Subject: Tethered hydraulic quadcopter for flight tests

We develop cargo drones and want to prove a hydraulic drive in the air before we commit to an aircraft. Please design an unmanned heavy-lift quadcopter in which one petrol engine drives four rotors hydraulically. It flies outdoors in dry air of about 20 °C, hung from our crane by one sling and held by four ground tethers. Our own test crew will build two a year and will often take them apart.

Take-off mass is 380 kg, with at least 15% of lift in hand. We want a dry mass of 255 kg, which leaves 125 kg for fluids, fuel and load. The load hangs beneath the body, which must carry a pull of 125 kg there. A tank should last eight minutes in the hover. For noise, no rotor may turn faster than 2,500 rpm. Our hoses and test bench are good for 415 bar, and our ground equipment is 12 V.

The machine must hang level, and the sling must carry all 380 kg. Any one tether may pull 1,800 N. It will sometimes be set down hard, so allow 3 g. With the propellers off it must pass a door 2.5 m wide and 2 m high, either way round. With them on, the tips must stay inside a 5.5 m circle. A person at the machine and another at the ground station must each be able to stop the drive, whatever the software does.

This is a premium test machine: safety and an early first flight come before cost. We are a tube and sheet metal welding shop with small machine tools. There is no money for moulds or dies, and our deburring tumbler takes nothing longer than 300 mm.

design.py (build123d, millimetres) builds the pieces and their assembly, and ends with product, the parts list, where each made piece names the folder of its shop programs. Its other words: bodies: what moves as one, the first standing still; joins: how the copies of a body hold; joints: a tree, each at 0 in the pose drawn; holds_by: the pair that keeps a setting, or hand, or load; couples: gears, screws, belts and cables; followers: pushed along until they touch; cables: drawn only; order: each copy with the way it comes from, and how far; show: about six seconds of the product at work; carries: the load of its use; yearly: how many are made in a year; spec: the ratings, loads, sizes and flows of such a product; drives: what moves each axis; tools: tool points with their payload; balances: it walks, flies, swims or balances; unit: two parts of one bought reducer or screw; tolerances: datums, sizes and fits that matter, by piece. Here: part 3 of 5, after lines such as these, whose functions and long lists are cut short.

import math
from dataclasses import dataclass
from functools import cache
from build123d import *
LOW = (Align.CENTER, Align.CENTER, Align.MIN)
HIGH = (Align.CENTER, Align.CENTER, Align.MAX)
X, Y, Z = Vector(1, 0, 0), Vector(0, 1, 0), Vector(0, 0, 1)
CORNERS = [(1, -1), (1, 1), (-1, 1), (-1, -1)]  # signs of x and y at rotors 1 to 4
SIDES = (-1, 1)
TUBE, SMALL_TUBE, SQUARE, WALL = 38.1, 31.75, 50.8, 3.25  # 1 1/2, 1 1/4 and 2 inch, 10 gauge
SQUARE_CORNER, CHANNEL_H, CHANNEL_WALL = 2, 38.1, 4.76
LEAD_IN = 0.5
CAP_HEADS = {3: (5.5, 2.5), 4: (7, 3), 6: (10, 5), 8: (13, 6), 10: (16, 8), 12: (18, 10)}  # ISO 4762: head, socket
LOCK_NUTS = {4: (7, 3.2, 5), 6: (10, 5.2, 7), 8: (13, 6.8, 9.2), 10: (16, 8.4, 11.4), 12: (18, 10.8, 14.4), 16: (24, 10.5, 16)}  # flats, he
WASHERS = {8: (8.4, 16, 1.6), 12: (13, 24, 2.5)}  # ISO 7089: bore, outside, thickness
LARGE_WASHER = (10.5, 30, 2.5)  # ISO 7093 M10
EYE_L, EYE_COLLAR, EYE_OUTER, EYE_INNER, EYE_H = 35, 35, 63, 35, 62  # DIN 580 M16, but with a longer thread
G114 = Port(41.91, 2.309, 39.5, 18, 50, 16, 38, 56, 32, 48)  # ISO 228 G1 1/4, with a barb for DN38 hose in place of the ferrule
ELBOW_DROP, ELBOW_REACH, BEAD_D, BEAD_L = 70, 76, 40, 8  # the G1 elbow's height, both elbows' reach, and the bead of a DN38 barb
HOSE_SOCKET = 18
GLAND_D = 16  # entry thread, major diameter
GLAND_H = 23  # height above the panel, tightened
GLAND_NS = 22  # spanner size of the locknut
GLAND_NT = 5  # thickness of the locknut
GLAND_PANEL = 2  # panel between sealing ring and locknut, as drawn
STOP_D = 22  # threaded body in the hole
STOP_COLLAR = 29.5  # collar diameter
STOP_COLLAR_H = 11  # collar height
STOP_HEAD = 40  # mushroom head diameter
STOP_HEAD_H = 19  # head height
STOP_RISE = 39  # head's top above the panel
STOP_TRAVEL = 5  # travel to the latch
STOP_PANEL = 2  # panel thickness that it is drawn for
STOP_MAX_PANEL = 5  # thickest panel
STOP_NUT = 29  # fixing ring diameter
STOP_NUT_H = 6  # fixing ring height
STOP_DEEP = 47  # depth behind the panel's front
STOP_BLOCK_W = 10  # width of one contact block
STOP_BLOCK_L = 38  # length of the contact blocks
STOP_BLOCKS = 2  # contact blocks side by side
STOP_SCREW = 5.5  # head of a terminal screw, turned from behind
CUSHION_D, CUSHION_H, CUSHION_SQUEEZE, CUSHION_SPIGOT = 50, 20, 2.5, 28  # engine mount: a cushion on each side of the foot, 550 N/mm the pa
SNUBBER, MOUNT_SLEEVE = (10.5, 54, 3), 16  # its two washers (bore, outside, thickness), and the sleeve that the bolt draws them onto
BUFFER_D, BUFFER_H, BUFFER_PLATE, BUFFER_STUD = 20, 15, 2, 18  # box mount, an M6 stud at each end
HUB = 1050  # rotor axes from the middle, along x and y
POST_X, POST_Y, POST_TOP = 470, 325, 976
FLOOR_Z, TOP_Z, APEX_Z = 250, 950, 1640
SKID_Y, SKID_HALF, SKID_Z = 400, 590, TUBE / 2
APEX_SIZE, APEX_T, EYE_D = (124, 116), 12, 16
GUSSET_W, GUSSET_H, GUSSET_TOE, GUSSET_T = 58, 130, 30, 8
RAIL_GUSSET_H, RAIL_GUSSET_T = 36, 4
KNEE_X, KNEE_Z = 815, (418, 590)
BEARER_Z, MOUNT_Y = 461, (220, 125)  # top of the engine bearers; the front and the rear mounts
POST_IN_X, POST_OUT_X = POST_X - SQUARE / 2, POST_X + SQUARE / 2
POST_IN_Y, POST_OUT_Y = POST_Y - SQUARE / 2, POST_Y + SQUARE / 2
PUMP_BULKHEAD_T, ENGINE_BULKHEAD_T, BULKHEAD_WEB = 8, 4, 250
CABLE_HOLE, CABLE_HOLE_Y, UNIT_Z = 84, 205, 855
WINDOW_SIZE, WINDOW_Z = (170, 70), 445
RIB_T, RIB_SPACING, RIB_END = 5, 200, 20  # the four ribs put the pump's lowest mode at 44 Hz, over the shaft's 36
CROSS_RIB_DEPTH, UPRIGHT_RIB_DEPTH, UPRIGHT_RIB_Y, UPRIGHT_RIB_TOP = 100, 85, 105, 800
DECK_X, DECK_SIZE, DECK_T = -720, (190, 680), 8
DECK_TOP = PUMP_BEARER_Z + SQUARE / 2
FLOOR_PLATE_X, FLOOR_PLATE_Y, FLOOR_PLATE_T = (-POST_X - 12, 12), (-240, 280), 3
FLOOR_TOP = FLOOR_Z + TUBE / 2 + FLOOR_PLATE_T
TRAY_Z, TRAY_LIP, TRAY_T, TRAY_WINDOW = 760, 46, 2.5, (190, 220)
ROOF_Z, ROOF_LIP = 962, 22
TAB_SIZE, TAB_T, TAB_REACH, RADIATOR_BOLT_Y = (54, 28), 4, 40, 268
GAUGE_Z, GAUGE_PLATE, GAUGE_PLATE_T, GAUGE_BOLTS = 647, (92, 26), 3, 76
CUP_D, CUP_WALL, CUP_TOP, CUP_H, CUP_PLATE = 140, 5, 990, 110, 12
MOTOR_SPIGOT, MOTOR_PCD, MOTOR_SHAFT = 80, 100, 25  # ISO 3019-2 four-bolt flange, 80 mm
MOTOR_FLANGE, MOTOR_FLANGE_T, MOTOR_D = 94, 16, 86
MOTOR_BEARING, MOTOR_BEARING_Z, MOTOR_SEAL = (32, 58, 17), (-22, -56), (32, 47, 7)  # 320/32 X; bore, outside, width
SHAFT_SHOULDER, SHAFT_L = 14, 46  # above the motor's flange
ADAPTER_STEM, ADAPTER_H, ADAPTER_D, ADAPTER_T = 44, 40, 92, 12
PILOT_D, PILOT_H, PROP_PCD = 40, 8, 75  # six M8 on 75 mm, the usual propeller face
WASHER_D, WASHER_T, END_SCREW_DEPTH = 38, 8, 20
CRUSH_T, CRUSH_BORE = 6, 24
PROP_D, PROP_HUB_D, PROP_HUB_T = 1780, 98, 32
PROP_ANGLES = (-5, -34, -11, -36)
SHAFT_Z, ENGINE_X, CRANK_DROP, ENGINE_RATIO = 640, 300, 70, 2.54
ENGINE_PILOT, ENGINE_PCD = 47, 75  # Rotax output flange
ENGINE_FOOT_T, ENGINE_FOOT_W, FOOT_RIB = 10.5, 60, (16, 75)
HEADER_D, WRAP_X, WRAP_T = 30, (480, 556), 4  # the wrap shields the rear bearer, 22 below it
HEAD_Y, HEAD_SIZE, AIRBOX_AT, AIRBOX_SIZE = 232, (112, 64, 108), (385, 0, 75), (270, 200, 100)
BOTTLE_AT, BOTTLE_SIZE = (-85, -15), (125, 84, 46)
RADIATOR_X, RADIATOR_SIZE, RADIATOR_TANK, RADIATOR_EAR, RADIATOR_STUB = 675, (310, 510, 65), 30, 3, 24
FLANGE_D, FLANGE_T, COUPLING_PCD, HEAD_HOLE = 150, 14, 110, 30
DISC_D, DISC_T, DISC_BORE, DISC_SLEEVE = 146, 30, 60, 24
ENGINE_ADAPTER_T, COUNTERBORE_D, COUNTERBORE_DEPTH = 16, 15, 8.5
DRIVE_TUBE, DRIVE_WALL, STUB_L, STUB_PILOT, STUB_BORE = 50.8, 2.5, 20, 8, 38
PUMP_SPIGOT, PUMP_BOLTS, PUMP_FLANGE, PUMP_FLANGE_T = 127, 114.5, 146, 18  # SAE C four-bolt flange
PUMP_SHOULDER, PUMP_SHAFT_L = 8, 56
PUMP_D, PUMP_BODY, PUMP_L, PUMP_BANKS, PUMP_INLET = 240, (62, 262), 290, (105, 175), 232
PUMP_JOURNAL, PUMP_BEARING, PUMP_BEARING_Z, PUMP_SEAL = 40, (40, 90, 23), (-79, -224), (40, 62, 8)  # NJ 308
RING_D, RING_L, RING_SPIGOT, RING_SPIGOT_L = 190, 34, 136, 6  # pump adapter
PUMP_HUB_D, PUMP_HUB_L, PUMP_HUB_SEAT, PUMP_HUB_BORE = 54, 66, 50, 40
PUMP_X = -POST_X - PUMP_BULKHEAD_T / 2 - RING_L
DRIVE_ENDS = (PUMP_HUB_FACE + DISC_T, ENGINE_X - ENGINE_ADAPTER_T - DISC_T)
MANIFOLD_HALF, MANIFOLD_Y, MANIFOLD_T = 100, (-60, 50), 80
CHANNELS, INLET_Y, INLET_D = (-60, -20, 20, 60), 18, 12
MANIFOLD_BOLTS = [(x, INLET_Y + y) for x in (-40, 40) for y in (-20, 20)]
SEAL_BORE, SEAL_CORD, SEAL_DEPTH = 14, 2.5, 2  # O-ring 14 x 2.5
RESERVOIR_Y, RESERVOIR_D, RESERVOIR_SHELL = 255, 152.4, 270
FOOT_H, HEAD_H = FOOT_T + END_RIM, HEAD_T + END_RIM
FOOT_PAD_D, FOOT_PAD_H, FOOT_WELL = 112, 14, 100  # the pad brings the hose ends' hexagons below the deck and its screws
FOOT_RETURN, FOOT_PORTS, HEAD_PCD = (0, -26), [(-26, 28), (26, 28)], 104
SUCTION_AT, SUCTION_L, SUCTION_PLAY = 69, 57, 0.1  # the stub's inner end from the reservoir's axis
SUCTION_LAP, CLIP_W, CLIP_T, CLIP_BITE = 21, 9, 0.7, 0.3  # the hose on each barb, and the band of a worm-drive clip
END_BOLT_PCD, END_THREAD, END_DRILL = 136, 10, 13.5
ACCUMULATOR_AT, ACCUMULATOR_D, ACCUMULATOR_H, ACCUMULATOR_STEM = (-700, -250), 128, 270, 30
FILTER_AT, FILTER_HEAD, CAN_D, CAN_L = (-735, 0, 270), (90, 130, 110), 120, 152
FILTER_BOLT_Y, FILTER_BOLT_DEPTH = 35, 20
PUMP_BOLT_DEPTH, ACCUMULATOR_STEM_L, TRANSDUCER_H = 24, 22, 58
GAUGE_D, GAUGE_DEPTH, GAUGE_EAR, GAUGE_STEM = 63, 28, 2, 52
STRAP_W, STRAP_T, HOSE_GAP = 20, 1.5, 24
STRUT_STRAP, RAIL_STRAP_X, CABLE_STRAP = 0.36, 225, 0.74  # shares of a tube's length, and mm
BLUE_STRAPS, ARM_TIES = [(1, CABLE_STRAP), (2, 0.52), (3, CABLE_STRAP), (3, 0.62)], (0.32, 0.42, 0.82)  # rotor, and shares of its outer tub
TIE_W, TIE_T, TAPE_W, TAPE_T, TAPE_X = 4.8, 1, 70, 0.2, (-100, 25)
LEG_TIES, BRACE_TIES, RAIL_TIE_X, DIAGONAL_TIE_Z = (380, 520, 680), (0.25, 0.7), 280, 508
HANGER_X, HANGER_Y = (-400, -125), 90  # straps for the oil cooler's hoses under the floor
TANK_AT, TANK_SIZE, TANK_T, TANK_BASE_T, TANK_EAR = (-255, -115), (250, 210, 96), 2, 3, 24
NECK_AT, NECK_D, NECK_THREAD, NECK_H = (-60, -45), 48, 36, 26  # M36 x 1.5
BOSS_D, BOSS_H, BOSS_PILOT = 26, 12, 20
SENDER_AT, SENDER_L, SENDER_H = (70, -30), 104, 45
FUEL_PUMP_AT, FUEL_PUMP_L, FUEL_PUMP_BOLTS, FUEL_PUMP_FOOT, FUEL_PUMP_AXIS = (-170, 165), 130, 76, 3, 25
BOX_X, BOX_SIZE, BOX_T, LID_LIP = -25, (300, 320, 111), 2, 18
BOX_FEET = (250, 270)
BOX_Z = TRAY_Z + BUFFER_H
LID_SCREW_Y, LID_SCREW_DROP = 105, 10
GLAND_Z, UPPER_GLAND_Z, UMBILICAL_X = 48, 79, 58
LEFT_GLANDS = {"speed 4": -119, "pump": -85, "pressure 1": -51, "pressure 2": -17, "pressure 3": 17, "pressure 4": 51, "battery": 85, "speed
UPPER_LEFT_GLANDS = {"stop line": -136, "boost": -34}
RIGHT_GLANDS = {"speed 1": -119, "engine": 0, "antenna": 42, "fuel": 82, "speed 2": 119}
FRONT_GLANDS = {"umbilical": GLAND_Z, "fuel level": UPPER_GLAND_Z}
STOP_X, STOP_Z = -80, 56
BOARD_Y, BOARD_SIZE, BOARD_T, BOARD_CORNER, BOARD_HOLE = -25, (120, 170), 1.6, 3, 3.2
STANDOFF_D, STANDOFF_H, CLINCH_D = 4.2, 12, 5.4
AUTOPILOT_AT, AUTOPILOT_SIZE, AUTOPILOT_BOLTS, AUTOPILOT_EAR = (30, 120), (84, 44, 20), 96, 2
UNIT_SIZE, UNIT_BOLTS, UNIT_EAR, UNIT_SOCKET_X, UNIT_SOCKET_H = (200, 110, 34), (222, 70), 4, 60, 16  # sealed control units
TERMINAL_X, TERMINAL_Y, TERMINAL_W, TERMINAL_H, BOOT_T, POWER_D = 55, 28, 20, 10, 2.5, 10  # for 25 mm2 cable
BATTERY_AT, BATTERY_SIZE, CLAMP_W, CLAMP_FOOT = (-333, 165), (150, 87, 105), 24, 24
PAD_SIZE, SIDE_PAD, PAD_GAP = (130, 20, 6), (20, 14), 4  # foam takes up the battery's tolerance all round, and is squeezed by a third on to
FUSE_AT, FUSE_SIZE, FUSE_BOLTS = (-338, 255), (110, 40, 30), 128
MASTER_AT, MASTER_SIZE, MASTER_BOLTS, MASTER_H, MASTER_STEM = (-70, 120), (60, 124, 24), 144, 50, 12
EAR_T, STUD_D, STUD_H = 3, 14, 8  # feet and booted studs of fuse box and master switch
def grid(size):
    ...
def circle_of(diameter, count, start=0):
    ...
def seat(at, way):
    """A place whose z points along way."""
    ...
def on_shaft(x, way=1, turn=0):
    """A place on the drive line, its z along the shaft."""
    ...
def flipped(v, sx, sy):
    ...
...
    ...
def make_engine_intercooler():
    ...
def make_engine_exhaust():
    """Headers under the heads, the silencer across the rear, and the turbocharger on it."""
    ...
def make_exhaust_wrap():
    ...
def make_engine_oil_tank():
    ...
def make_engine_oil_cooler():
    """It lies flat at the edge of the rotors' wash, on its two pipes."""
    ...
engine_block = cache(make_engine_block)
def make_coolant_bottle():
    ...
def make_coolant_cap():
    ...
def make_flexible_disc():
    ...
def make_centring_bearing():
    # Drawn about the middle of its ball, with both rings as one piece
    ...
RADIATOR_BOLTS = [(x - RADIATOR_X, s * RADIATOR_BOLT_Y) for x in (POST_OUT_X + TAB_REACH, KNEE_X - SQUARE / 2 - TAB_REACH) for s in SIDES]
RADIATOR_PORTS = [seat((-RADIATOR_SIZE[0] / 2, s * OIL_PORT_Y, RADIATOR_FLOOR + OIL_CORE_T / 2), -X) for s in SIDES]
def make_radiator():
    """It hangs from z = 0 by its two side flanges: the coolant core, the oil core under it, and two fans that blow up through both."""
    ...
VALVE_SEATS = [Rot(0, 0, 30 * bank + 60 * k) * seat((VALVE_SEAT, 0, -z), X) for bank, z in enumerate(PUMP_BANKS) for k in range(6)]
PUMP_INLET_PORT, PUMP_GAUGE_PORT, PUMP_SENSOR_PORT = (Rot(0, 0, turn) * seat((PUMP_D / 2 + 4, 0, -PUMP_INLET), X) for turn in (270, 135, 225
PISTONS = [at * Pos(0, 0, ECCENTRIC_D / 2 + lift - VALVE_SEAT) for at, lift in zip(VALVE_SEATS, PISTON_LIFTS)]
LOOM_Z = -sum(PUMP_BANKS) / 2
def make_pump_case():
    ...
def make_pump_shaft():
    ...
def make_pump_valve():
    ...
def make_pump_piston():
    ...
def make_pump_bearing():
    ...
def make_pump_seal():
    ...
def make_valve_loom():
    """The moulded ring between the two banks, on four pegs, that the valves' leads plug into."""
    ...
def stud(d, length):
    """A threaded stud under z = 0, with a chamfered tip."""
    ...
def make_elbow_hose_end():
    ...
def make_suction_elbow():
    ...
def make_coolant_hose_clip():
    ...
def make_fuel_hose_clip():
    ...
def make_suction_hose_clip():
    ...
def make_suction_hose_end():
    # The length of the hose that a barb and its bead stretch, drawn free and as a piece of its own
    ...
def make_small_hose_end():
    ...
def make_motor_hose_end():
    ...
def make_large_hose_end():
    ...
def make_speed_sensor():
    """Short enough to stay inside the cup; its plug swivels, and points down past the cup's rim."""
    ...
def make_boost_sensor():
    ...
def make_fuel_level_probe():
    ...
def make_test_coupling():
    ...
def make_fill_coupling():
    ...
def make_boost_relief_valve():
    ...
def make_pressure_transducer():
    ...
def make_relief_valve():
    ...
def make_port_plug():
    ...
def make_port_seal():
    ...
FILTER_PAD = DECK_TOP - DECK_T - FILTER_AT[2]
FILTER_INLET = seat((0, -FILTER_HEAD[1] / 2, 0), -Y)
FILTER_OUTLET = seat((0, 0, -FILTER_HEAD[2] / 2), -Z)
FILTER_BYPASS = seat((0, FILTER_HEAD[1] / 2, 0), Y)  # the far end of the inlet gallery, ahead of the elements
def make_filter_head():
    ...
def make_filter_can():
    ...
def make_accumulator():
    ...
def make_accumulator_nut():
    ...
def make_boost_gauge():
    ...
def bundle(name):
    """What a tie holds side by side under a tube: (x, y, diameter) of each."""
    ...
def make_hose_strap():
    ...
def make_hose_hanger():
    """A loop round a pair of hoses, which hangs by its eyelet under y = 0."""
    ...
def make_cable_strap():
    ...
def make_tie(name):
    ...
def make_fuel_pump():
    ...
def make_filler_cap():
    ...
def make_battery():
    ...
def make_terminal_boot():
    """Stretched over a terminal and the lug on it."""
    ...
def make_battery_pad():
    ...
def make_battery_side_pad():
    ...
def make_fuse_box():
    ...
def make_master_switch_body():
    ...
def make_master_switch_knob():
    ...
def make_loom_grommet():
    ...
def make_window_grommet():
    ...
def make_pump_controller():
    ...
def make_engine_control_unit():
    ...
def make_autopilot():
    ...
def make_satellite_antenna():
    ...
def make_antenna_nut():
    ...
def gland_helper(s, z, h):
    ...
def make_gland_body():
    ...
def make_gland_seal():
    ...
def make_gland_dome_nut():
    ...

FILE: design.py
def make_gland_locknut():
    with BuildPart() as nut:
        add(gland_helper(GLAND_NS, GLAND_PANEL, GLAND_NT), rotation=(180, 0, 0))
        Cylinder(GLAND_D / 2 + 0.05, 4 * GLAND_H, mode=Mode.SUBTRACT)
    return nut.part


def make_stop_body():
    with BuildPart() as body:
        Cylinder(STOP_COLLAR / 2, STOP_COLLAR_H, align=(Align.CENTER, Align.CENTER, Align.MIN))
        fillet(body.edges().group_by(Axis.Z)[-1], 1.2)
        Cylinder(STOP_D / 2, STOP_MAX_PANEL + STOP_NUT_H + 2, rotation=(180, 0, 0), align=(Align.CENTER, Align.CENTER, Align.MIN))
        with Locations((0, 0, STOP_COLLAR_H)):
            Cylinder(0.41 * STOP_D + 0.15, 2 * STOP_TRAVEL + 2, mode=Mode.SUBTRACT)  # the head's stem slides here
    return body.part


def make_stop_head():
    with BuildPart() as head:
        with Locations((0, 0, STOP_RISE - STOP_HEAD_H / 2)):
            Cylinder(STOP_HEAD / 2, STOP_HEAD_H)
        fillet(head.edges().group_by(Axis.Z)[-1], 0.5 * STOP_HEAD_H)
        fillet(head.edges().group_by(Axis.Z)[0], 1.5)
        with Locations((0, 0, STOP_COLLAR_H - 0.8)):
            Cylinder(0.41 * STOP_D, STOP_RISE - STOP_COLLAR_H - 2, align=(Align.CENTER, Align.CENTER, Align.MIN))
        with BuildSketch(Plane.XY.offset(STOP_RISE)):  # arrows that show the way to turn
            for start in (0, 120, 240):
                SlotArc(CenterArc((0, 0), 0.19 * STOP_HEAD, start, 60), 0.035 * STOP_HEAD)
            with PolarLocations(0.19 * STOP_HEAD, 3):
                RegularPolygon(0.07 * STOP_HEAD, 3, rotation=30)
        extrude(amount=-0.7, mode=Mode.SUBTRACT)
    return head.part


def make_stop_nut():
    with BuildPart() as nut:
        with Locations((0, 0, -STOP_PANEL - STOP_NUT_H / 2)):
            Cylinder(STOP_NUT / 2, STOP_NUT_H)
            with PolarLocations(STOP_NUT / 2, 12):
                Cylinder(0.05 * STOP_NUT, STOP_NUT_H, mode=Mode.SUBTRACT)
            Cylinder(STOP_D / 2, STOP_NUT_H, mode=Mode.SUBTRACT)
    return nut.part


def make_stop_contacts():
    top = -STOP_MAX_PANEL - STOP_NUT_H - 2
    with BuildPart() as contacts:
        with Locations((0, 0, top - 3)):
            Box(STOP_COLLAR, STOP_COLLAR, 6)  # coupling on the body's end
        fillet(contacts.edges().filter_by(Axis.Z), 2)
        with Locations((0, 0, (top - 6 - STOP_DEEP) / 2)):
            with GridLocations(STOP_BLOCK_W, 0, STOP_BLOCKS, 1):
                Box(STOP_BLOCK_W - 0.3, STOP_BLOCK_L, STOP_DEEP + top - 6)
        with GridLocations(STOP_BLOCK_W, STOP_BLOCK_L, STOP_BLOCKS, 2):
            with Locations((0, 0, 8 - STOP_DEEP)):
                Box(4.5, 12, 4.5, mode=Mode.SUBTRACT)  # the wire goes in at the block's end
        with GridLocations(STOP_BLOCK_W, STOP_BLOCK_L - 10, STOP_BLOCKS, 2):
            with Locations((0, 0, -STOP_DEEP)):
                Cylinder(STOP_SCREW / 2 + 0.5, 6, mode=Mode.SUBTRACT)
            with Locations((0, 0, 2.2 - STOP_DEEP)):
                Cylinder(STOP_SCREW / 2, 2.4)  # terminal screw, sunk
            with Locations((0, 0, 1 - STOP_DEEP)):
                Box(STOP_SCREW, 1, 1.6, mode=Mode.SUBTRACT)
    return contacts.part


def mount_plate(outside, thickness, d, length):
    with BuildPart() as foot:
        Cylinder(outside / 2 - 0.3, thickness, align=LOW)
        stud(d, length)
    return foot.part


def make_mount_cushion():
    """Drawn free, with the engine's foot under z = 0 and its spigot in the foot's hole."""
    spigot = ENGINE_FOOT_T / 2 - LEAD_IN
    with BuildPart() as cushion:
        revolve(ring_section(eased(CUSHION_SPIGOT, -spigot, 0, -1, FOOT) + eased(CUSHION_D, 0, CUSHION_H + CUSHION_SQUEEZE, -1, NEITHER),
                             eased(MOUNT_SLEEVE, -spigot, CUSHION_H + CUSHION_SQUEEZE, 1)), Axis.Z)
    return cushion.part


def make_mount_sleeve():
    return ring_of(SNUBBER[0], MOUNT_SLEEVE, MOUNT_H)


def make_buffer_lower_plate():
    return mount_plate(BUFFER_D, BUFFER_PLATE, 6, BUFFER_STUD)


def make_buffer_rubber_body():
    with BuildPart() as rubber:
        with Locations((0, 0, BUFFER_H / 2)):
            Cylinder(BUFFER_D / 2, BUFFER_H - 2 * BUFFER_PLATE)
    return rubber.part


def make_buffer_upper_plate():
    with BuildPart() as top:
        with Locations(Pos(0, 0, BUFFER_H) * Rot(180, 0, 0)):
            add(make_buffer_lower_plate())
    return top.part


# ======== Bought: fasteners

def make_lifting_eye():
    wire = (EYE_OUTER - EYE_INNER) / 2
    with BuildPart() as eye:
        stud(EYE_D, EYE_L)
        revolve(half_section([(0, 0), (EYE_COLLAR / 2, 0), (EYE_COLLAR / 2, 5), (4, 12), (0, 12)]), Axis.Z)
        with Locations(Location((0, 0, EYE_H - EYE_OUTER / 2), (90, 0, 0))):
            Torus((EYE_OUTER - wire) / 2, wire / 2 - 0.6)
    return eye.part


def make_skid_plug():
    with BuildPart() as plug:
        Cylinder(TUBE / 2, 5, align=LOW)
        fillet(plug.edges().group_by(Axis.Z)[-1], 3)
        stud(TUBE - 2 * WALL - 3, 14)
        with Locations(*((0, 0, -z) for z in (3, 7, 11))):
            Cylinder(TUBE / 2 - WALL + 0.02, 1)
        bore(seat((0, 0, -14), -Z), TUBE - 2 * WALL - 7, 14)
    return plug.part


@cache
def make_cap_screw(d, length):
    head, socket = CAP_HEADS[d]
    with BuildPart() as screw:
        Cylinder(head / 2, d, align=LOW)
        chamfer(screw.edges().group_by(Axis.Z)[-1], 0.1 * d)
        stud(d, length)
        extrude(hexagon(socket, d), amount=-0.55 * d, mode=Mode.SUBTRACT)
    return screw.part


@cache
def make_lock_nut(d):
    flats, steel, height = LOCK_NUTS[d]
    with BuildPart() as nut:
        extrude(hexagon(flats, 0), amount=steel)
        with Locations((0, 0, steel)):
            Cone(0.47 * flats, 0.4 * flats, height - steel, align=LOW)
        Hole(d / 2)
    return nut.part


def make_washer(size):
    return ring_of(*size)


def make_clinch_nut():
    with BuildPart() as nut:
        Cylinder(3.95, 2, align=LOW)
        Cylinder(CLINCH_D / 2, 0.9, align=HIGH)
        Hole(2)
    return nut.part


def make_standoff():
    with BuildPart() as standoff:
        Cylinder(STANDOFF_D / 2, STANDOFF_H, align=LOW)
        Hole(1.5)
    return standoff.part


# ======== Where the copies stand

RIGHT_HAND, LEFT_HAND = [(1, 1), (-1, -1)], [(1, -1), (-1, 1)]
BOTH_SIDES, BOTH_ENDS = [(1, -1), (1, 1)], [(1, 1), (-1, 1)]
RAISED, TURNED_OVER = Pos(0, 0, TOP_Z - FLOOR_Z), Rot(180, 0, 0)


def under(places, depth):
    """The nuts of screws that stand at these places."""
    return [at * Pos(0, 0, -depth) * TURNED_OVER for at in places]


def spots(place, points, z=0):
    return [place * Pos(x, y, z) for x, y in points]


SIDE_RAILS, UPPER_SIDE_RAILS = (in_corners(rail.plane, BOTH_SIDES) for rail in (SIDE_RAIL, UPPER_SIDE_RAIL))
END_RAILS = [lift * at for lift in (Pos(), RAISED) for at in in_corners(END_RAIL.plane, BOTH_ENDS)]
POST_CAPS = [Pos(sx * POST_X, sy * POST_Y, POST_TOP) for sx, sy in CORNERS] + [Pos(KNEE_X, s * POST_Y, KNEE_Z[1]) for s in SIDES]
GUSSETS = [Plane((sx * POST_X - sy * GUSSET_T / 2, sy * POST_OUT_Y, TUBE), x_dir=Y * sy, z_dir=X * sy).location for sx, sy in CORNERS]
SKID_PLUGS = [seat((sx * SKID_HALF, sy * SKID_Y, SKID_Z), X * sx) for sx, sy in CORNERS]
BEARERS = [Plane((x, 0, BEARER_Z), x_dir=Y, z_dir=-Z).location for x in (POST_X, KNEE_X)]
RADIATOR_TABS = [Plane((x, s * RADIATOR_BOLT_Y, BEARER_Z - CHANNEL_H), x_dir=way, z_dir=Z).location for x, way in ((POST_OUT_X, X), (KNEE_X - SQUARE / 2, -X)) for s in SIDES]
RAIL_GUSSETS = [Plane((0, s * POST_Y + RAIL_GUSSET_T / 2, FLOOR_Z + TUBE / 2), x_dir=X, z_dir=-Y).location for s in SIDES]
CROSS_RIBS = [Plane((PUMP_BULKHEAD_T / 2 - POST_X, 0, SHAFT_Z + (s * RIB_SPACING - RIB_T) / 2), x_dir=-Y, z_dir=Z).location for s in SIDES]
UPRIGHT_RIBS = [Plane((-PUMP_BULKHEAD_T / 2 - POST_X, s * UPRIGHT_RIB_Y + RIB_T / 2, SHAFT_Z), x_dir=Z, z_dir=-Y).location for s in SIDES]
GAUGE_BASE = Plane((-POST_X, -POST_OUT_Y, GAUGE_Z), x_dir=X, z_dir=-Y).location
APEX = Pos(0, 0, APEX_Z)

CUPS = in_corners(Plane((HUB, HUB, CUP_TOP - CUP_PLATE), x_dir=MIDDLE_TUBE.plane.x_dir, z_dir=Z))
OUTER_SIDE = [sx * sy for sx, sy in CORNERS]  # the motor's side that faces the outer tube; feeding it there gives the two hands
ROTORS = [Pos(cup.position) * Rot(0, 0, angle) for cup, angle in zip(CUPS, PROP_ANGLES)]
PROPELLERS = [at * Pos(0, 0, SHAFT_SHOULDER + ADAPTER_H) for at in ROTORS]
MOTOR_BEARINGS = [cup * at for cup in CUPS for at in (Pos(0, 0, MOTOR_BEARING_Z[0] + MOTOR_BEARING[2]) * TURNED_OVER, Pos(0, 0, MOTOR_BEARING_Z[1]))]
MOTOR_WASHERS = [at for cup in CUPS for at in spots(cup, circle_of(MOTOR_PCD, 4, 45), CUP_PLATE)]
PROPELLER_SCREWS = [at for hub in PROPELLERS for at in spots(hub, circle_of(PROP_PCD, 6, 30), PROP_HUB_T + CRUSH_T)]
END_WASHERS = [at * Pos(0, 0, PILOT_H) for at in PROPELLERS] + [on_shaft(PUMP_X + PUMP_SHOULDER + PUMP_HUB_SEAT)]
FEEDS = [cup * MOTOR_PORTS[s] for cup, s in zip(CUPS, OUTER_SIDE)]
EXITS = [cup * MOTOR_PORTS[-s] for cup, s in zip(CUPS, OUTER_SIDE)]
DRAINS = [cup * MOTOR_SIDES[-s] for cup, s in zip(CUPS, OUTER_SIDE)]
SPEED_SENSORS = [cup * MOTOR_SENSORS[s] for cup, s in zip(CUPS, OUTER_SIDE)]
PORT_PLUGS = [cup * at for cup, s in zip(CUPS, OUTER_SIDE) for at in (MOTOR_SIDES[s], MOTOR_SENSORS[-s])]

ENGINE, PUMP, MANIFOLD = Pos(ENGINE_X, 0, SHAFT_Z), on_shaft(PUMP_X), on_shaft(PUMP_X - PUMP_L)
ENGINE_MOUNTS = [Pos(x, s * y, BEARER_Z) for x, y in zip((POST_X, KNEE_X), MOUNT_Y) for s in SIDES]
CUSHIONS = [at * Pos(0, 0, SNUBBER[2] + CUSHION_H) * side for at in ENGINE_MOUNTS for side in (TURNED_OVER, Pos(0, 0, ENGINE_FOOT_T))]
SNUBBERS = [at * Pos(0, 0, CUSHION_H) for at in CUSHIONS]
MOUNT_WASHERS = under(ENGINE_MOUNTS, CHANNEL_WALL)
WRAPS = [ENGINE * seat((WRAP_X[0], s * HEAD_Y, HEADER_Z), X) for s in SIDES]
PUMP_WASHERS = spots(on_shaft(-POST_X + PUMP_BULKHEAD_T / 2), grid((PUMP_BOLTS, PUMP_BOLTS)))
DRIVE_FLANGES = [on_shaft(DRIVE_ENDS[0], 1, 60), on_shaft(DRIVE_ENDS[1], -1, 60)]
DISCS = [at * Pos(0, 0, -DISC_T) for at in DRIVE_FLANGES]
DISC_SCREWS = [at * TURNED_OVER for disc in DISCS for at in spots(disc, circle_of(COUPLING_PCD, 3))]  # into the drive shaft
DISC_SCREWS += [at for disc in DISCS for at in spots(disc, circle_of(COUPLING_PCD, 3, 60), DISC_T)]  # into pump hub and engine adapter
ENGINE_ADAPTER = on_shaft(ENGINE_X, -1)
CENTRING_BEARINGS = [at * Pos(0, 0, DISC_T / 2) for at in DISCS]
RADIATOR = Pos(RADIATOR_X, 0, BEARER_Z - CHANNEL_H)
RADIATOR_SCREWS = under(spots(RADIATOR, RADIATOR_BOLTS), RADIATOR_EAR)
UNITS = [Plane((s * (POST_X - t / 2), 0, UNIT_Z), x_dir=Y, z_dir=-X * s).location for s, t in ((-1, PUMP_BULKHEAD_T), (1, ENGINE_BULKHEAD_T))]
UNIT_SCREWS = [spots(unit, grid(UNIT_BOLTS), UNIT_EAR) for unit in UNITS]

RESERVOIR, ACCUMULATOR, FILTER = Pos(DECK_X, RESERVOIR_Y, DECK_TOP), Pos(*ACCUMULATOR_AT, DECK_TOP), Pos(*FILTER_AT)
RESERVOIR_HEAD = RESERVOIR * Pos(0, 0, FOOT_H + RESERVOIR_SHELL + HEAD_H) * TURNED_OVER
RETURN_HOME, BOOST_HOME, COOLER_HOME = under(spots(RESERVOIR, [FOOT_RETURN, *FOOT_PORTS]), FOOT_PAD_H)
BLEED, *HEAD_RING = under(spots(RESERVOIR_HEAD, HEAD_PORTS), 0)
DRAIN_HOMES, FILL, BOOST_RELIEF = [HEAD_RING[k] for k in (1, 0, 5, 2)], HEAD_RING[3], HEAD_RING[4]

def aimed(place, target):
    """A place turned about its own z, until its x points toward a target."""
    local = (place.inverse() * target).position
    return place * Rot(0, 0, math.degrees(math.atan2(local.Y, local.X)))


SUCTION_ELBOW, FILTER_ELBOW = aimed(PUMP * PUMP_INLET_PORT, RESERVOIR), aimed(FILTER * FILTER_OUTLET, RETURN_HOME)
RESERVOIR_SHELL_AT = aimed(RESERVOIR * Pos(0, 0, FOOT_H), SUCTION_ELBOW)
SUCTION_STUB = RESERVOIR_SHELL_AT * SUCTION_HOLE * Pos(0, 0, SUCTION_AT - RESERVOIR_D / 2)
SUCTION_TIPS = [SUCTION_STUB * Pos(0, 0, SUCTION_L), SUCTION_ELBOW * seat((ELBOW_REACH, 0, G114.height), X)]
SUCTION_CLIPS = [at * Pos(0, 0, 2 - BEAD_L) for at in SUCTION_TIPS]
BOOST_PORTS = [*under([ACCUMULATOR], ACCUMULATOR_STEM_L), BOOST_HOME]
COOLER_PORTS = [FILTER * FILTER_BYPASS, *(RADIATOR * at for at in RADIATOR_PORTS), COOLER_HOME]
MAIN_PORTS = [MANIFOLD * GALLERY_PORT, FILTER * FILTER_INLET, RETURN_HOME]
TEST_COUPLINGS, BOOST_SENSOR = [BLEED, PUMP * PUMP_GAUGE_PORT], PUMP * PUMP_SENSOR_PORT
GAUGE = GAUGE_BASE * Pos(0, 0, GAUGE_PLATE_T)
GAUGE_SCREWS = spots(GAUGE, [(s * GAUGE_BOLTS / 2, 0) for s in SIDES], GAUGE_EAR)

TANK = Pos(*TANK_AT, FLOOR_TOP + TANK_BASE_T)
TANK_ENDS = [TANK * Plane((s * TANK_SIZE[0] / 2, 0, 0), x_dir=Y * s, z_dir=X * s).location for s in SIDES]
FILLER = TANK * Pos(*NECK_AT, TANK_SIZE[2])
TANK_BOSSES = [*under([TANK], TANK_BASE_T), *spots(TANK, [(0, 0), SENDER_AT], TANK_SIZE[2])]
*FUEL_PORTS, SENDER = [at * Pos(0, 0, BOSS_H) for at in TANK_BOSSES]
FUEL_PUMP, BATTERY = Pos(*FUEL_PUMP_AT, FLOOR_TOP), Pos(*BATTERY_AT, FLOOR_TOP)
TERMINALS = spots(BATTERY, [(s * TERMINAL_X, TERMINAL_Y) for s in SIDES], BATTERY_SIZE[2])
SIDE_PADS = [BATTERY * Plane(way * (s * (size / 2 + PAD_GAP)) + Z * (BATTERY_SIZE[2] - 10), x_dir=Z.cross(way), z_dir=way * -s).location
             for way, size in zip((X, Y), BATTERY_SIZE) for s in SIDES]
FUSE_BOX, MASTER = Pos(*FUSE_AT, FLOOR_TOP), Pos(*MASTER_AT, FLOOR_TOP)
FLOOR_SCREWS = [Pos(x, y, FLOOR_TOP + t) for bolts, t in zip(FLOOR_BOLTS.values(), (TANK_BASE_T, BOX_T, FUEL_PUMP_FOOT, EAR_T, EAR_T)) for x, y in bolts]
COOLANT_CLIPS = spots(RADIATOR, [(COOLANT_X, stub.Y) for stub in COOLANT_STUBS], RADIATOR_STUB) + [ENGINE * seat(stub, -Z) for stub in COOLANT_STUBS]
FUEL_CLIPS = [FUEL_PUMP * Plane((0, s * FUEL_PUMP_L / 2, FUEL_PUMP_AXIS), x_dir=Z, z_dir=Y * s).location for s in SIDES] + [ENGINE * seat(stub, -X) for stub in FUEL_STUBS]

BOX = Pos(BOX_X, 0, BOX_Z)
BOX_MOUNTS = spots(BOX, grid(BOX_FEET), -BUFFER_H)
BOARD = BOX * Pos(0, BOARD_Y, STANDOFF_H)
GLANDS = {name: BOX * seat((s * BOX_SIZE[0] / 2, y, z), X * s)
          for s, z, row in ((-1, GLAND_Z, LEFT_GLANDS), (-1, UPPER_GLAND_Z, UPPER_LEFT_GLANDS), (1, GLAND_Z, RIGHT_GLANDS)) for name, y in row.items()}
GLANDS |= {name: BOX * seat((UMBILICAL_X, -BOX_SIZE[1] / 2, z), -Y) for name, z in FRONT_GLANDS.items()}
STOP_BUTTON = BOX * seat((STOP_X, BOX_SIZE[1] / 2, STOP_Z), Y)
LID_SCREWS = [BOX * seat((sx * (BOX_SIZE[0] / 2 + BOX_T), sy * LID_SCREW_Y, LID_SCREW_Z), X * sx) for sx, sy in CORNERS]
ANTENNA = Pos(0, 0, ROOF_Z)


def strap_on(member, distance, down=-Z, corner=(1, 1)):
    """A strap's plane on a tube, with what it holds toward down; both are mirrored into a corner."""
    along = flipped(member.plane.x_dir, *corner)
    return Plane(flipped(member.plane.origin, *corner) + along * distance, x_dir=along.cross(flipped(down, *corner)), z_dir=along)


def on_outer_tube(n, share):
    return strap_on(OUTER_TUBE, share * OUTER_TUBE.length, corner=CORNERS[n - 1])


def handed(piece, corner):
    side, places = ("Right", RIGHT_HAND) if corner in RIGHT_HAND else ("Left", LEFT_HAND)
    return f"{side} {piece}-{places.index(corner) + 1}"


STRUT_STRAPS = [strap_on(STRUT, STRUT_STRAP * STRUT.length, corner=corner) for corner in CORNERS]
RAIL_STRAPS = [strap_on(SIDE_RAIL, POST_IN_X + RAIL_STRAP_X, Y - Z, corner) for corner in CORNERS]
ON_LEGS = [[strap_on(LEG, (z - FLOOR_Z) / LEG.plane.x_dir.Z, -Y, corner) for z in LEG_TIES[corner[0] < 0:]] for corner in CORNERS]
ON_BRACE = [strap_on(FLOOR_BRACE, share * FLOOR_BRACE.length, Z) for share in BRACE_TIES]
ON_RAIL = [strap_on(SIDE_RAIL, POST_IN_X + RAIL_TIE_X, Z - Y)]
ON_DIAGONAL = [strap_on(DIAGONAL, (DIAGONAL_TIE_Z - FLOOR_Z) / DIAGONAL.plane.x_dir.Z, Y, CORNERS[3])]
ON_SKID = [strap_on(SKID, SKID_HALF + x, Z, CORNERS[0]) for x in TAPE_X]
TIED = {  # each strap or tie, and what it goes round
    "Hose strap": [(at, handed("arm strut", corner)) for at, corner in zip(STRUT_STRAPS, CORNERS)]
    + [(at, f"Side rail-{SIDES.index(sy) + 1}") for at, (_, sy) in zip(RAIL_STRAPS, CORNERS)],
    "Blue cable strap": [(on_outer_tube(n, share), f"Outer arm tube-{n}") for n, share in BLUE_STRAPS],
    "Cable strap": [(on_outer_tube(n, CABLE_STRAP), f"Outer arm tube-{n}") for n in (2, 4)],
    "Cable tie": [(on_outer_tube(n, share), f"Outer arm tube-{n}") for n in range(1, 5) for share in ARM_TIES],
    "Lead tie": [(at, handed("pyramid leg", CORNERS[k])) for k in (2, 3) for at in ON_LEGS[k]],
    "Loom tie": [(at, handed("pyramid leg", CORNERS[1])) for at in ON_LEGS[1]] + [(*ON_RAIL, "Side rail-2"), (*ON_DIAGONAL, "Side diagonal-4")],
    "Fuel hose tie": [(at, handed("pyramid leg", CORNERS[0])) for at in ON_LEGS[0]] + [(at, "Floor brace-1") for at in ON_BRACE],
    "Skid tape": [(at, "Skid-1") for at in ON_SKID]}
TIES = {name: [plane.location for plane, _ in tied] for name, tied in TIED.items()}
HANGER_SCREWS = [Pos(x, HANGER_Y, FLOOR_TOP) for x in HANGER_X]

SMALL_HOSE_ENDS = DRAINS + DRAIN_HOMES + FUEL_PORTS
MOTOR_HOSE_ENDS = FEEDS + EXITS + [MANIFOLD * at for at in PRESSURE_PORTS + RETURN_PORTS] + BOOST_PORTS + COOLER_PORTS
M6_NUTS = (under(RADIATOR_SCREWS, TAB_T + RADIATOR_EAR) + under(UNIT_SCREWS[0], UNIT_EAR + PUMP_BULKHEAD_T) + under(UNIT_SCREWS[1], UNIT_EAR + ENGINE_BULKHEAD_T)
           + [Pos(at.position.X, at.position.Y, FLOOR_TOP - FLOOR_PLATE_T) * TURNED_OVER for at in FLOOR_SCREWS]
           + [at * Pos(0, 0, BUFFER_H + BOX_T) for at in BOX_MOUNTS] + under(BOX_MOUNTS, TRAY_T) + under(HANGER_SCREWS, FLOOR_PLATE_T + STRAP_T))

if __name__ == "__main__":
    def copies(piece, places):
        return [at * piece for at in places]

    assembly = Compound(children=[
        *copies(make_post(), in_corners(POST.plane)),  # Post
        *copies(make_post_cap(), POST_CAPS),  # Post cap
        *copies(make_side_rail(), SIDE_RAILS),  # Side rail
        *copies(make_upper_side_rail(), UPPER_SIDE_RAILS),  # Upper side rail
        *copies(make_end_rail(), END_RAILS),  # End rail
        FLOOR_TUBE.plane.location * make_floor_tube(),  # Floor tube-1
        FLOOR_BRACE.plane.location * make_floor_brace(),  # Floor brace-1
        *copies(make_side_diagonal(), in_corners(DIAGONAL.plane)),  # Side diagonal
        *copies(make_rail_gusset(), RAIL_GUSSETS),  # Rail gusset
        *copies(make_right_pyramid_leg(), in_corners(LEG.plane, RIGHT_HAND)),  # Right pyramid leg
        *copies(make_left_pyramid_leg(), in_corners(LEG.plane, LEFT_HAND)),  # Left pyramid leg
        APEX * make_apex_plate(),  # Apex plate-1
        Pos(0, 0, TRAY_Z - TRAY_T) * make_equipment_tray(),  # Equipment tray-1
        Pos(0, 0, ROOF_Z - TRAY_T) * make_antenna_deck(),  # Antenna deck-1
        *copies(make_outer_arm_tube(), in_corners(OUTER_TUBE.plane)),  # Outer arm tube
        *copies(make_middle_arm_tube(), in_corners(MIDDLE_TUBE.plane)),  # Middle arm tube
        *copies(make_inner_arm_tube(), in_corners(INNER_TUBE.plane)),  # Inner arm tube
        *copies(make_right_arm_strut(), in_corners(STRUT.plane, RIGHT_HAND)),  # Right arm strut
        *copies(make_left_arm_strut(), in_corners(STRUT.plane, LEFT_HAND)),  # Left arm strut
        *copies(make_motor_cup(), CUPS),  # Motor cup
        *copies(make_skid(), in_corners(SKID.plane, BOTH_SIDES)),  # Skid
        *copies(make_skid_cross_tube(), in_corners(SKID_TUBE.plane, BOTH_ENDS)),  # Skid cross tube
        *copies(make_foot_gusset(), GUSSETS),  # Foot gusset
        *copies(make_skid_plug(), SKID_PLUGS),  # Skid plug
        *copies(make_engine_knee(), in_corners(KNEE.plane, BOTH_SIDES)),  # Engine knee
        *copies(make_upper_engine_stay(), in_corners(UPPER_STAY.plane, BOTH_SIDES)),  # Upper engine stay
        *copies(make_lower_engine_stay(), in_corners(LOWER_STAY.plane, BOTH_SIDES)),  # Lower engine stay
        *copies(make_engine_bearer(), BEARERS),  # Engine bearer
        on_shaft(POST_X - ENGINE_BULKHEAD_T / 2) * make_engine_bulkhead(),  # Engine bulkhead-1
        on_shaft(-POST_X - PUMP_BULKHEAD_T / 2) * make_pump_bulkhead(),  # Pump bulkhead-1
        *copies(make_cross_rib(), CROSS_RIBS),  # Cross rib
        *copies(make_upright_rib(), UPRIGHT_RIBS),  # Upright rib
        on_shaft(-POST_X) * Pos(CABLE_HOLE_Y, UNIT_Z - SHAFT_Z) * make_loom_grommet(),  # Loom grommet-1
        on_shaft(-POST_X) * Pos(0, WINDOW_Z - SHAFT_Z) * make_window_grommet(),  # Window grommet-1
        PUMP_BEARER.plane.location * make_pump_bearer(),  # Pump bearer-1
        *copies(make_outrigger(), in_corners(OUTRIGGER.plane, BOTH_SIDES)),  # Outrigger
        Pos(DECK_X, 0, DECK_TOP - DECK_T) * make_hydraulic_deck(),  # Hydraulic deck-1
        Pos(0, 0, FLOOR_TOP - FLOOR_PLATE_T) * make_floor_plate(),  # Floor plate-1
        *copies(make_radiator_tab(), RADIATOR_TABS),  # Radiator tab
        GAUGE_BASE * make_gauge_plate(),  # Gauge plate-1
        APEX * Pos(0, 0, APEX_T) * make_lifting_eye(),  # Lifting eye-1
        APEX * TURNED_OVER * make_lock_nut(EYE_D),  # Lock nut M16-1

        *copies(make_motor_case(), CUPS),  # Rotor motor case
        *copies(make_motor_shaft(), ROTORS),  # Rotor motor shaft
        *copies(make_motor_bearing(), MOTOR_BEARINGS),  # Rotor motor bearing
        *copies(make_motor_seal(), CUPS),  # Rotor motor seal
        *copies(make_cap_screw(8, 40), under(MOTOR_WASHERS, CUP_PLATE + MOTOR_FLANGE_T)),  # Motor bolt
        *copies(make_washer(WASHERS[8]), MOTOR_WASHERS),  # Washer M8
        *copies(make_lock_nut(8), [at * Pos(0, 0, WASHERS[8][2]) for at in MOTOR_WASHERS]),  # Lock nut M8
        *copies(make_shaft_key(), [at * KEY_SEAT.location for at in ROTORS]),  # Shaft key
        *copies(make_hub_adapter(), [at * Pos(0, 0, SHAFT_SHOULDER) for at in ROTORS]),  # Hub adapter
        *copies(make_end_washer(), END_WASHERS),  # End washer
        *copies(make_cap_screw(8, 25), [at * Pos(0, 0, WASHER_T) for at in END_WASHERS]),  # End screw, thread lock
        *copies(make_anticlockwise_propeller(), PROPELLERS[0::2]),  # Anticlockwise propeller
        *copies(make_clockwise_propeller(), PROPELLERS[1::2]),  # Clockwise propeller
        *copies(make_crush_plate(), [at * Pos(0, 0, PROP_HUB_T) for at in PROPELLERS]),  # Crush plate
        *copies(make_cap_screw(8, 50), PROPELLER_SCREWS),  # Propeller screw, thread lock
        *copies(make_speed_sensor(), SPEED_SENSORS),  # Speed sensor

        ENGINE * engine_block(),  # Engine block-1
        ENGINE * make_engine_gearbox(),  # Engine gearbox-1
        on_shaft(ENGINE_X) * make_engine_output_shaft(),  # Engine output shaft-1
        Pos(0, 0, -CRANK_DROP) * on_shaft(ENGINE_X) * make_engine_crankshaft(),  # Engine crankshaft-1
        ENGINE * make_engine_airbox(),  # Engine airbox-1
        ENGINE * make_engine_intercooler(),  # Engine intercooler-1
        ENGINE * make_engine_exhaust(),  # Engine exhaust-1
        *copies(make_exhaust_wrap(), WRAPS),  # Exhaust wrap
        ENGINE * make_engine_oil_tank(),  # Engine oil tank-1
        ENGINE * make_engine_oil_cooler(),  # Engine oil cooler-1
        ENGINE * BOTTLE * make_coolant_bottle(),  # Coolant bottle-1
        ENGINE * BOTTLE * Pos(10, 0, BOTTLE_SIZE[2]) * make_coolant_cap(),  # Coolant cap-1
        *copies(make_mount_sleeve(), [at * Pos(0, 0, SNUBBER[2]) for at in ENGINE_MOUNTS]),  # Engine mount sleeve
        *copies(make_mount_cushion(), CUSHIONS),  # Engine mount rubber
        *copies(make_washer(SNUBBER), SNUBBERS),  # Engine mount washer
        *copies(make_washer(LARGE_WASHER), MOUNT_WASHERS),  # Large washer M10
        *copies(make_lock_nut(10), [at * Pos(0, 0, LARGE_WASHER[2]) for at in MOUNT_WASHERS]),  # Lock nut M10
        *copies(make_cap_screw(10, 80), [at * Pos(0, 0, MOUNT_H + 2 * SNUBBER[2]) for at in ENGINE_MOUNTS]),  # Mount bolt
        *copies(make_cap_screw(10, 25), spots(FILTER, [(0, s * FILTER_BOLT_Y) for s in SIDES], FILTER_PAD + DECK_T)),  # Filter screw, thread lock
        RADIATOR * make_radiator(),  # Radiator-1
        *copies(make_coolant_hose_clip(), COOLANT_CLIPS),  # Coolant hose clip
        ENGINE_ADAPTER * make_engine_adapter(),  # Engine adapter-1
        *copies(make_cap_screw(8, 20), spots(ENGINE_ADAPTER, circle_of(ENGINE_PCD, 6, 30), ENGINE_ADAPTER_T - COUNTERBORE_DEPTH)),  # Engine flange screw, thread lock
        on_shaft(DRIVE_ENDS[0] + FLANGE_T + STUB_L) * make_drive_tube(),  # Drive tube-1
        *copies(make_drive_flange(), DRIVE_FLANGES),  # Drive flange
        *copies(make_flexible_disc(), DISCS),  # Coupling disc
        *copies(make_centring_bearing(), CENTRING_BEARINGS),  # Centring bearing
        *copies(make_cap_screw(12, 45), DISC_SCREWS),  # Coupling screw, thread lock
        on_shaft(PUMP_X + PUMP_SHOULDER) * make_pump_hub(),  # Pump hub-1

        on_shaft(PUMP_X + RING_L, -1) * make_pump_adapter(),  # Pump adapter-1
        PUMP * make_pump_case(),  # Pump case-1
        PUMP * make_pump_shaft(),  # Pump shaft-1
        *copies(make_pump_valve(), [PUMP * at for at in VALVE_SEATS]),  # Pump valve
        *copies(make_pump_piston(), [PUMP * at for at in PISTONS]),  # Pump piston
        *copies(make_pump_bearing(), [PUMP * Pos(0, 0, z) for z in PUMP_BEARING_Z]),  # Pump bearing
        PUMP * Pos(0, 0, -PUMP_SEAL[2]) * make_pump_seal(),  # Pump seal-1
        PUMP * Pos(0, 0, LOOM_Z) * make_valve_loom(),  # Valve terminal ring-1
        *copies(make_washer(WASHERS[12]), PUMP_WASHERS),  # Washer M12
        *copies(make_cap_screw(12, 80), [at * Pos(0, 0, WASHERS[12][2]) for at in PUMP_WASHERS]),  # Pump bolt
        *copies(make_lock_nut(12), under(PUMP_WASHERS, PUMP_BULKHEAD_T + RING_L + PUMP_FLANGE_T)),  # Lock nut M12
        MANIFOLD * make_manifold(),  # Manifold-1
        *copies(make_port_seal(), spots(MANIFOLD, [(x, INLET_Y) for x in CHANNELS], -SEAL_DEPTH / 2)),  # Port seal
        *copies(make_cap_screw(10, 100), under(spots(MANIFOLD, MANIFOLD_BOLTS), MANIFOLD_T)),  # Manifold screw, thread lock
        *copies(make_relief_valve(), [MANIFOLD * at for at in RELIEF_PORTS]),  # Relief valve
        *copies(make_pressure_transducer(), [MANIFOLD * at for at in SENSOR_PORTS]),  # Pressure transducer
        RESERVOIR_SHELL_AT * make_reservoir_shell(),  # Reservoir shell-1
        RESERVOIR * make_reservoir_foot(),  # Reservoir foot-1
        RESERVOIR_HEAD * make_reservoir_head(),  # Reservoir head-1
        SUCTION_STUB * make_suction_stub(),  # Suction stub-1
        SUCTION_ELBOW * make_suction_elbow(),  # Suction elbow-1
        *copies(make_suction_hose_end(), [at * Pos(0, 0, -SUCTION_LAP) for at in SUCTION_TIPS]),  # Suction hose end
        *copies(make_suction_hose_clip(), SUCTION_CLIPS),  # Suction hose clip
        *copies(make_test_coupling(), TEST_COUPLINGS),  # Test coupling
        FILL * make_fill_coupling(),  # Fill coupling-1
        BOOST_RELIEF * make_boost_relief_valve(),  # Boost relief valve-1
        BOOST_SENSOR * make_boost_sensor(),  # Boost sensor-1
        *copies(make_cap_screw(6, 16), under(spots(RESERVOIR, circle_of(END_BOLT_PCD, 4, 45)), DECK_T)),  # Reservoir screw, thread lock
        ACCUMULATOR * make_accumulator(),  # Accumulator-1
        *copies(make_accumulator_nut(), under([ACCUMULATOR], DECK_T)),  # Accumulator nut
        FILTER * make_filter_head(),  # Filter head-1
        *copies(make_filter_can(), [FILTER * seat(X * (s * FILTER_HEAD[0] / 2), X * s) for s in SIDES]),  # Filter can
        GAUGE * make_boost_gauge(),  # Boost gauge-1
        *copies(make_port_plug(), PORT_PLUGS),  # Port plug
        *copies(make_small_hose_end(), SMALL_HOSE_ENDS),  # Small hose end
        *copies(make_motor_hose_end(), MOTOR_HOSE_ENDS),  # Motor hose end
        *copies(make_large_hose_end(), MAIN_PORTS),  # Large hose end
        FILTER_ELBOW * make_elbow_hose_end(),  # Elbow hose end-1
        *copies(make_hose_strap(), TIES["Hose strap"]),  # Hose strap
        *copies(make_hose_hanger(), [at * Plane((0, 0, -FLOOR_PLATE_T), x_dir=Y, z_dir=X).location for at in HANGER_SCREWS]),  # Hose hanger
        *copies(make_cable_strap(), TIES["Blue cable strap"]),  # Blue cable strap
        *copies(make_cable_strap(), TIES["Cable strap"]),  # Cable strap
        *copies(make_tie("Cable tie"), TIES["Cable tie"]),  # Cable tie

        *copies(make_tie("Lead tie"), TIES["Lead tie"]),  # Lead tie
        *copies(make_tie("Loom tie"), TIES["Loom tie"]),  # Loom tie
        *copies(make_tie("Fuel hose tie"), TIES["Fuel hose tie"]),  # Fuel hose tie
        *copies(make_tie("Skid tape"), TIES["Skid tape"]),  # Skid tape

        TANK * Pos(0, 0, -TANK_BASE_T) * make_tank_base(),  # Tank base-1
        TANK * Pos(0, 0, TANK_SIZE[2] - TANK_T) * make_tank_shell(),  # Tank shell-1
        *copies(make_tank_end(), TANK_ENDS),  # Tank end
        FILLER * make_filler_neck(),  # Filler neck-1
        FILLER * Pos(0, 0, NECK_H) * make_filler_cap(),  # Filler cap-1
        *copies(make_tank_boss(), TANK_BOSSES),  # Tank boss
        TANK * make_collector_pot(),  # Collector pot-1
        SENDER * make_fuel_level_probe(),  # Fuel level probe-1
        FUEL_PUMP * make_fuel_pump(),  # Fuel pump-1
        *copies(make_fuel_hose_clip(), FUEL_CLIPS),  # Fuel hose clip
        BATTERY * make_battery(),  # Battery-1
        TERMINALS[0] * make_terminal_boot(),  # Plus terminal boot-1
        TERMINALS[1] * make_terminal_boot(),  # Minus terminal boot-1
        BATTERY * Pos(0, 0, BATTERY_SIZE[2] + PAD_GAP) * make_battery_clamp(),  # Battery clamp-1
        BATTERY * Pos(0, 0, BATTERY_SIZE[2] + PAD_GAP - PAD_SIZE[2]) * make_battery_pad(),  # Battery pad-1
        *copies(make_battery_side_pad(), SIDE_PADS),  # Battery side pad
        FUSE_BOX * make_fuse_box(),  # Fuse box-1
        MASTER * make_master_switch_body(),  # Master switch body-1
        MASTER * Pos(0, 0, MASTER_H) * make_master_switch_knob(),  # Master switch knob-1
        UNITS[0] * make_pump_controller(),  # Pump controller-1
        UNITS[1] * make_engine_control_unit(),  # Engine control unit-1
        *copies(make_cap_screw(6, 16), RADIATOR_SCREWS + UNIT_SCREWS[1] + FLOOR_SCREWS + HANGER_SCREWS),  # Screw M6
        *copies(make_cap_screw(6, 20), UNIT_SCREWS[0]),  # Long screw M6
        *copies(make_lock_nut(6), M6_NUTS),  # Lock nut M6

        BOX * make_control_box(),  # Control box-1
        BOX * Pos(0, 0, BOX_SIZE[2] + BOX_T) * make_box_lid(),  # Box lid-1
        *copies(make_buffer_lower_plate(), BOX_MOUNTS),  # Box mount foot
        *copies(make_buffer_rubber_body(), BOX_MOUNTS),  # Box mount rubber
        *copies(make_buffer_upper_plate(), BOX_MOUNTS),  # Box mount top
        *copies(make_clinch_nut(), under(LID_SCREWS, 2 * BOX_T)),  # Clinch nut
        *copies(make_cap_screw(4, 8), LID_SCREWS),  # Lid screw, nylon patch
        *copies(make_cap_screw(4, 12), GAUGE_SCREWS),  # Gauge screw
        *copies(make_lock_nut(4), under(GAUGE_SCREWS, GAUGE_EAR + GAUGE_PLATE_T)),  # Lock nut M4
        *copies(make_standoff(), spots(BOX, BOARD_POSTS + AUTOPILOT_POSTS)),  # Standoff
        BOARD * make_system_controller(),  # System controller-1
        BOX * Pos(*AUTOPILOT_AT, STANDOFF_H) * make_autopilot(),  # Autopilot-1
        *copies(make_cap_screw(3, 8), spots(BOX, BOARD_POSTS, STANDOFF_H + BOARD_T) + spots(BOX, AUTOPILOT_POSTS, STANDOFF_H + AUTOPILOT_EAR)),  # Board screw, nylon patch
        *copies(make_gland_body(), GLANDS.values()),  # Gland body
        *copies(make_gland_seal(), GLANDS.values()),  # Gland seal
        *copies(make_gland_dome_nut(), GLANDS.values()),  # Gland dome nut
        *copies(make_gland_locknut(), GLANDS.values()),  # Gland locknut
        STOP_BUTTON * make_stop_body(),  # Stop button body-1
        STOP_BUTTON * make_stop_head(),  # Stop button head-1
        STOP_BUTTON * make_stop_nut(),  # Stop button nut-1
        STOP_BUTTON * make_stop_contacts(),  # Stop button contacts-1
        *copies(make_antenna_nut(), under([ANTENNA], TRAY_T)),  # Antenna nut
        ANTENNA * make_satellite_antenna(),  # Satellite antenna-1
    ])


# ======== Hoses, cables and ropes

def run(d, finish, *corners):
    """A line through corners, each rounded as widely as its two legs allow."""
    corners = [Vector(c) for c in corners]
    legs = [b - a for a, b in zip(corners, corners[1:])]
    ways = [leg.normalized() for leg in legs]
    need = [0, *(math.tan(math.radians(a.get_angle(b)) / 2) for a, b in zip(ways, ways[1:])), 0]
    stations = [(corners[0], ways[0])]
    for k in range(1, len(legs)):
        if need[k] < 0.01:
            stations.append((corners[k], ways[k]))
            continue
        radius = min(legs[k - 1].length / (need[k - 1] + need[k]), legs[k].length / (need[k] + need[k + 1]))
        crown = corners[k] + (ways[k] - ways[k - 1]).normalized() * radius * (math.hypot(1, need[k]) - 1)
        stations += [(corners[k] - ways[k - 1] * radius * need[k], ways[k - 1]), (crown, (ways[k - 1] + ways[k]).normalized()),
                     (corners[k] + ways[k] * radius * need[k], ways[k])]
    stations.append((corners[-1], ways[-1]))
    stations = [s for s, after in zip(stations, stations[1:]) if (s[0] - after[0]).length > d / 2] + stations[-1:]
    return {"d": d, "finish": finish, "through": [["frame", [round(v, 1) for v in at], [round(v, 3) for v in way]] for at, way in stations]}


def leaving(place, *heights):
    return [(place * Pos(0, 0, z)).position for z in heights]


def hose(port, start, out, between, end, back, finish="black rubber"):
    """A hose between two ports; it runs straight toward a corner out and back from their ferrules."""
    tail = lambda place, reach: leaving(place, port.height - HOSE_SOCKET + 1, port.height, port.height + reach)
    return run(port.hose, finish, *tail(start, out), *between, *tail(end, back)[::-1])


def through_strap(plane, x, y, *along):
    return [plane.from_local_coords((x, y, z)) for z in along]


def through_ties(name, slot, planes, way=1):
    """The way through ties, in one of their places; way is -1 against the tube's direction."""
    x, y, _ = bundle(name)[slot]
    return [point for plane in planes[::way] for point in through_strap(plane, x, y, -25 * way, 25 * way)]


WAYS = {  # corners of the free spans; single numbers are how far a line runs straight on from its end, or from a strap
    "feed at motor": (100, 330, 75),
    "return at motor": (100, 330, 75),
    "drain at motor": (55, [(1075, 895, 750)], 305, 90),
    "feed at post": [(440, 440, 265)],
    "return at post": [(500, 375, 200)],
    "drain at post": [(490, 400, 215)],
    "feed 1": (45, [(-565, -415, 215), (-550, -235, 355), (-560, -205, 865)], 125),
    "feed 2": (40, [(-565, 415, 215), (-545, 235, 355), (-560, 205, 865)], 120),
    "feed 3": (110, [(-570, 400, 290), (-588, 285, 420), (-588, 290, 855)], 109),
    "feed 4": (110, [(-570, -400, 290), (-588, -285, 420), (-588, -290, 855)], 109),
    "return 1": (65, [(-525, -390, 175), (-680, -410, 170), (-860, -420, 190), (-910, -355, 390)], 110),
    "return 2": (70, [(-500, 380, 180), (-710, 390, 140), (-950, 345, 165), (-950, 225, 370)], 100),
    "return 3": (110, [(-640, 470, 250), (-760, 440, 150), (-900, 380, 260), (-880, 260, 420)], 100),
    "return 4": (115, [(-660, -485, 280), (-730, -490, 170), (-850, -445, 250), (-875, -360, 410)], 100),
    "drain 1": (55, [(-550, -400, 200), (-570, -225, 330), (-575, -185, 840), (-675, 105, 850)], 90),
    "drain 2": (50, [(-550, 390, 205), (-570, 260, 330), (-580, 215, 775)], 55),
    "drain 3": (110, [(-590, 420, 300), (-605, 310, 420), (-605, 310, 790)], 60),
    "drain 4": (110, [(-590, -420, 300), (-605, -305, 420), (-605, -305, 850), (-746, 0, 850)], 100),
    "main return": (195, [(-805, -365, 355)], 140),
    "boost": (150, [(-800, 0, 150)], 150),
    "cooler feed": (85, [(-575, 240, 230), (-520, 115, 220)], [(40, 75, 220), (270, -25, 350)], 100),
    "cooler return": (100, [(265, 45, 355), (45, 100, 220)], [(-510, 135, 205), (-605, 235, 190)], 85),
    "gauge": (55, [(-570, -330, 785)], 50),
    "fuel suction": (50, [(-200, -20, 190)], 60),
    "fuel supply": (50, [(55, 275, 305)], [(330, -210, 305)], [(395, 0, 780)], 10),
    "fuel return": (90, [(150, -45, 330)], [(330, -240, 305)], [(345, -125, 770)], 15),
    "pressure 1": (55, [(-360, -205, 475), (-435, -75, 440), (-515, -55, 425), (-640, -55, 415)], 110),
    "pressure 2": (50, [(-370, -205, 470), (-445, -60, 430), (-520, -35, 420), (-640, -25, 415)], 115),
    "pressure 3": (70, [(-345, 235, 460), (-420, 30, 432), (-520, 30, 432), (-640, 20, 402)], 120),
    "pressure 4": (70, [(-345, 245, 460), (-420, 55, 432), (-520, 55, 432), (-640, 55, 402)], 120),
    "boost sensor": (55, [(-350, -215, 475), (-430, -65, 440), (-520, -65, 445), (-660, -130, 455)], 40),
    "battery": (70, [(-315, 235, 455)]),
    "plus": (30, 110),
    "minus core": [(-250, 200, 400)],
    "valve loom": (45, [(-375, 185, 870), (-505, 185, 870), (-565, -15, 875)], 45),
    "starter": (60, [(-195, 275, 370), (90, 295, 310)], [(330, 295, 300)], [(350, 150, 760), (470, 85, 765)], 75),
    "earth": (50, [(125, 240, 310)], [(355, 275, 300)], [(370, 210, 560)], 35),
    "fuel pump": (65, [(250, 150, 765)], [(330, 305, 305)], [(90, 295, 320)], 25),
    "fans": (100, [(405, -170, 595)], 70),
    "umbilical": (80, [(-175, -370, 565)], [(-200, -385, 345), (-220, -395, 195), (-190, -400, 100)]),
    "stop line": (125, [(-230, -335, 750)], [(-175, -365, 400), (-320, -390, 170), (-235, -395, 90)]),
    "fuel level": (120, [(-135, -390, 650)], [(-185, -335, 440), (-185, -245, 445)], 20)}
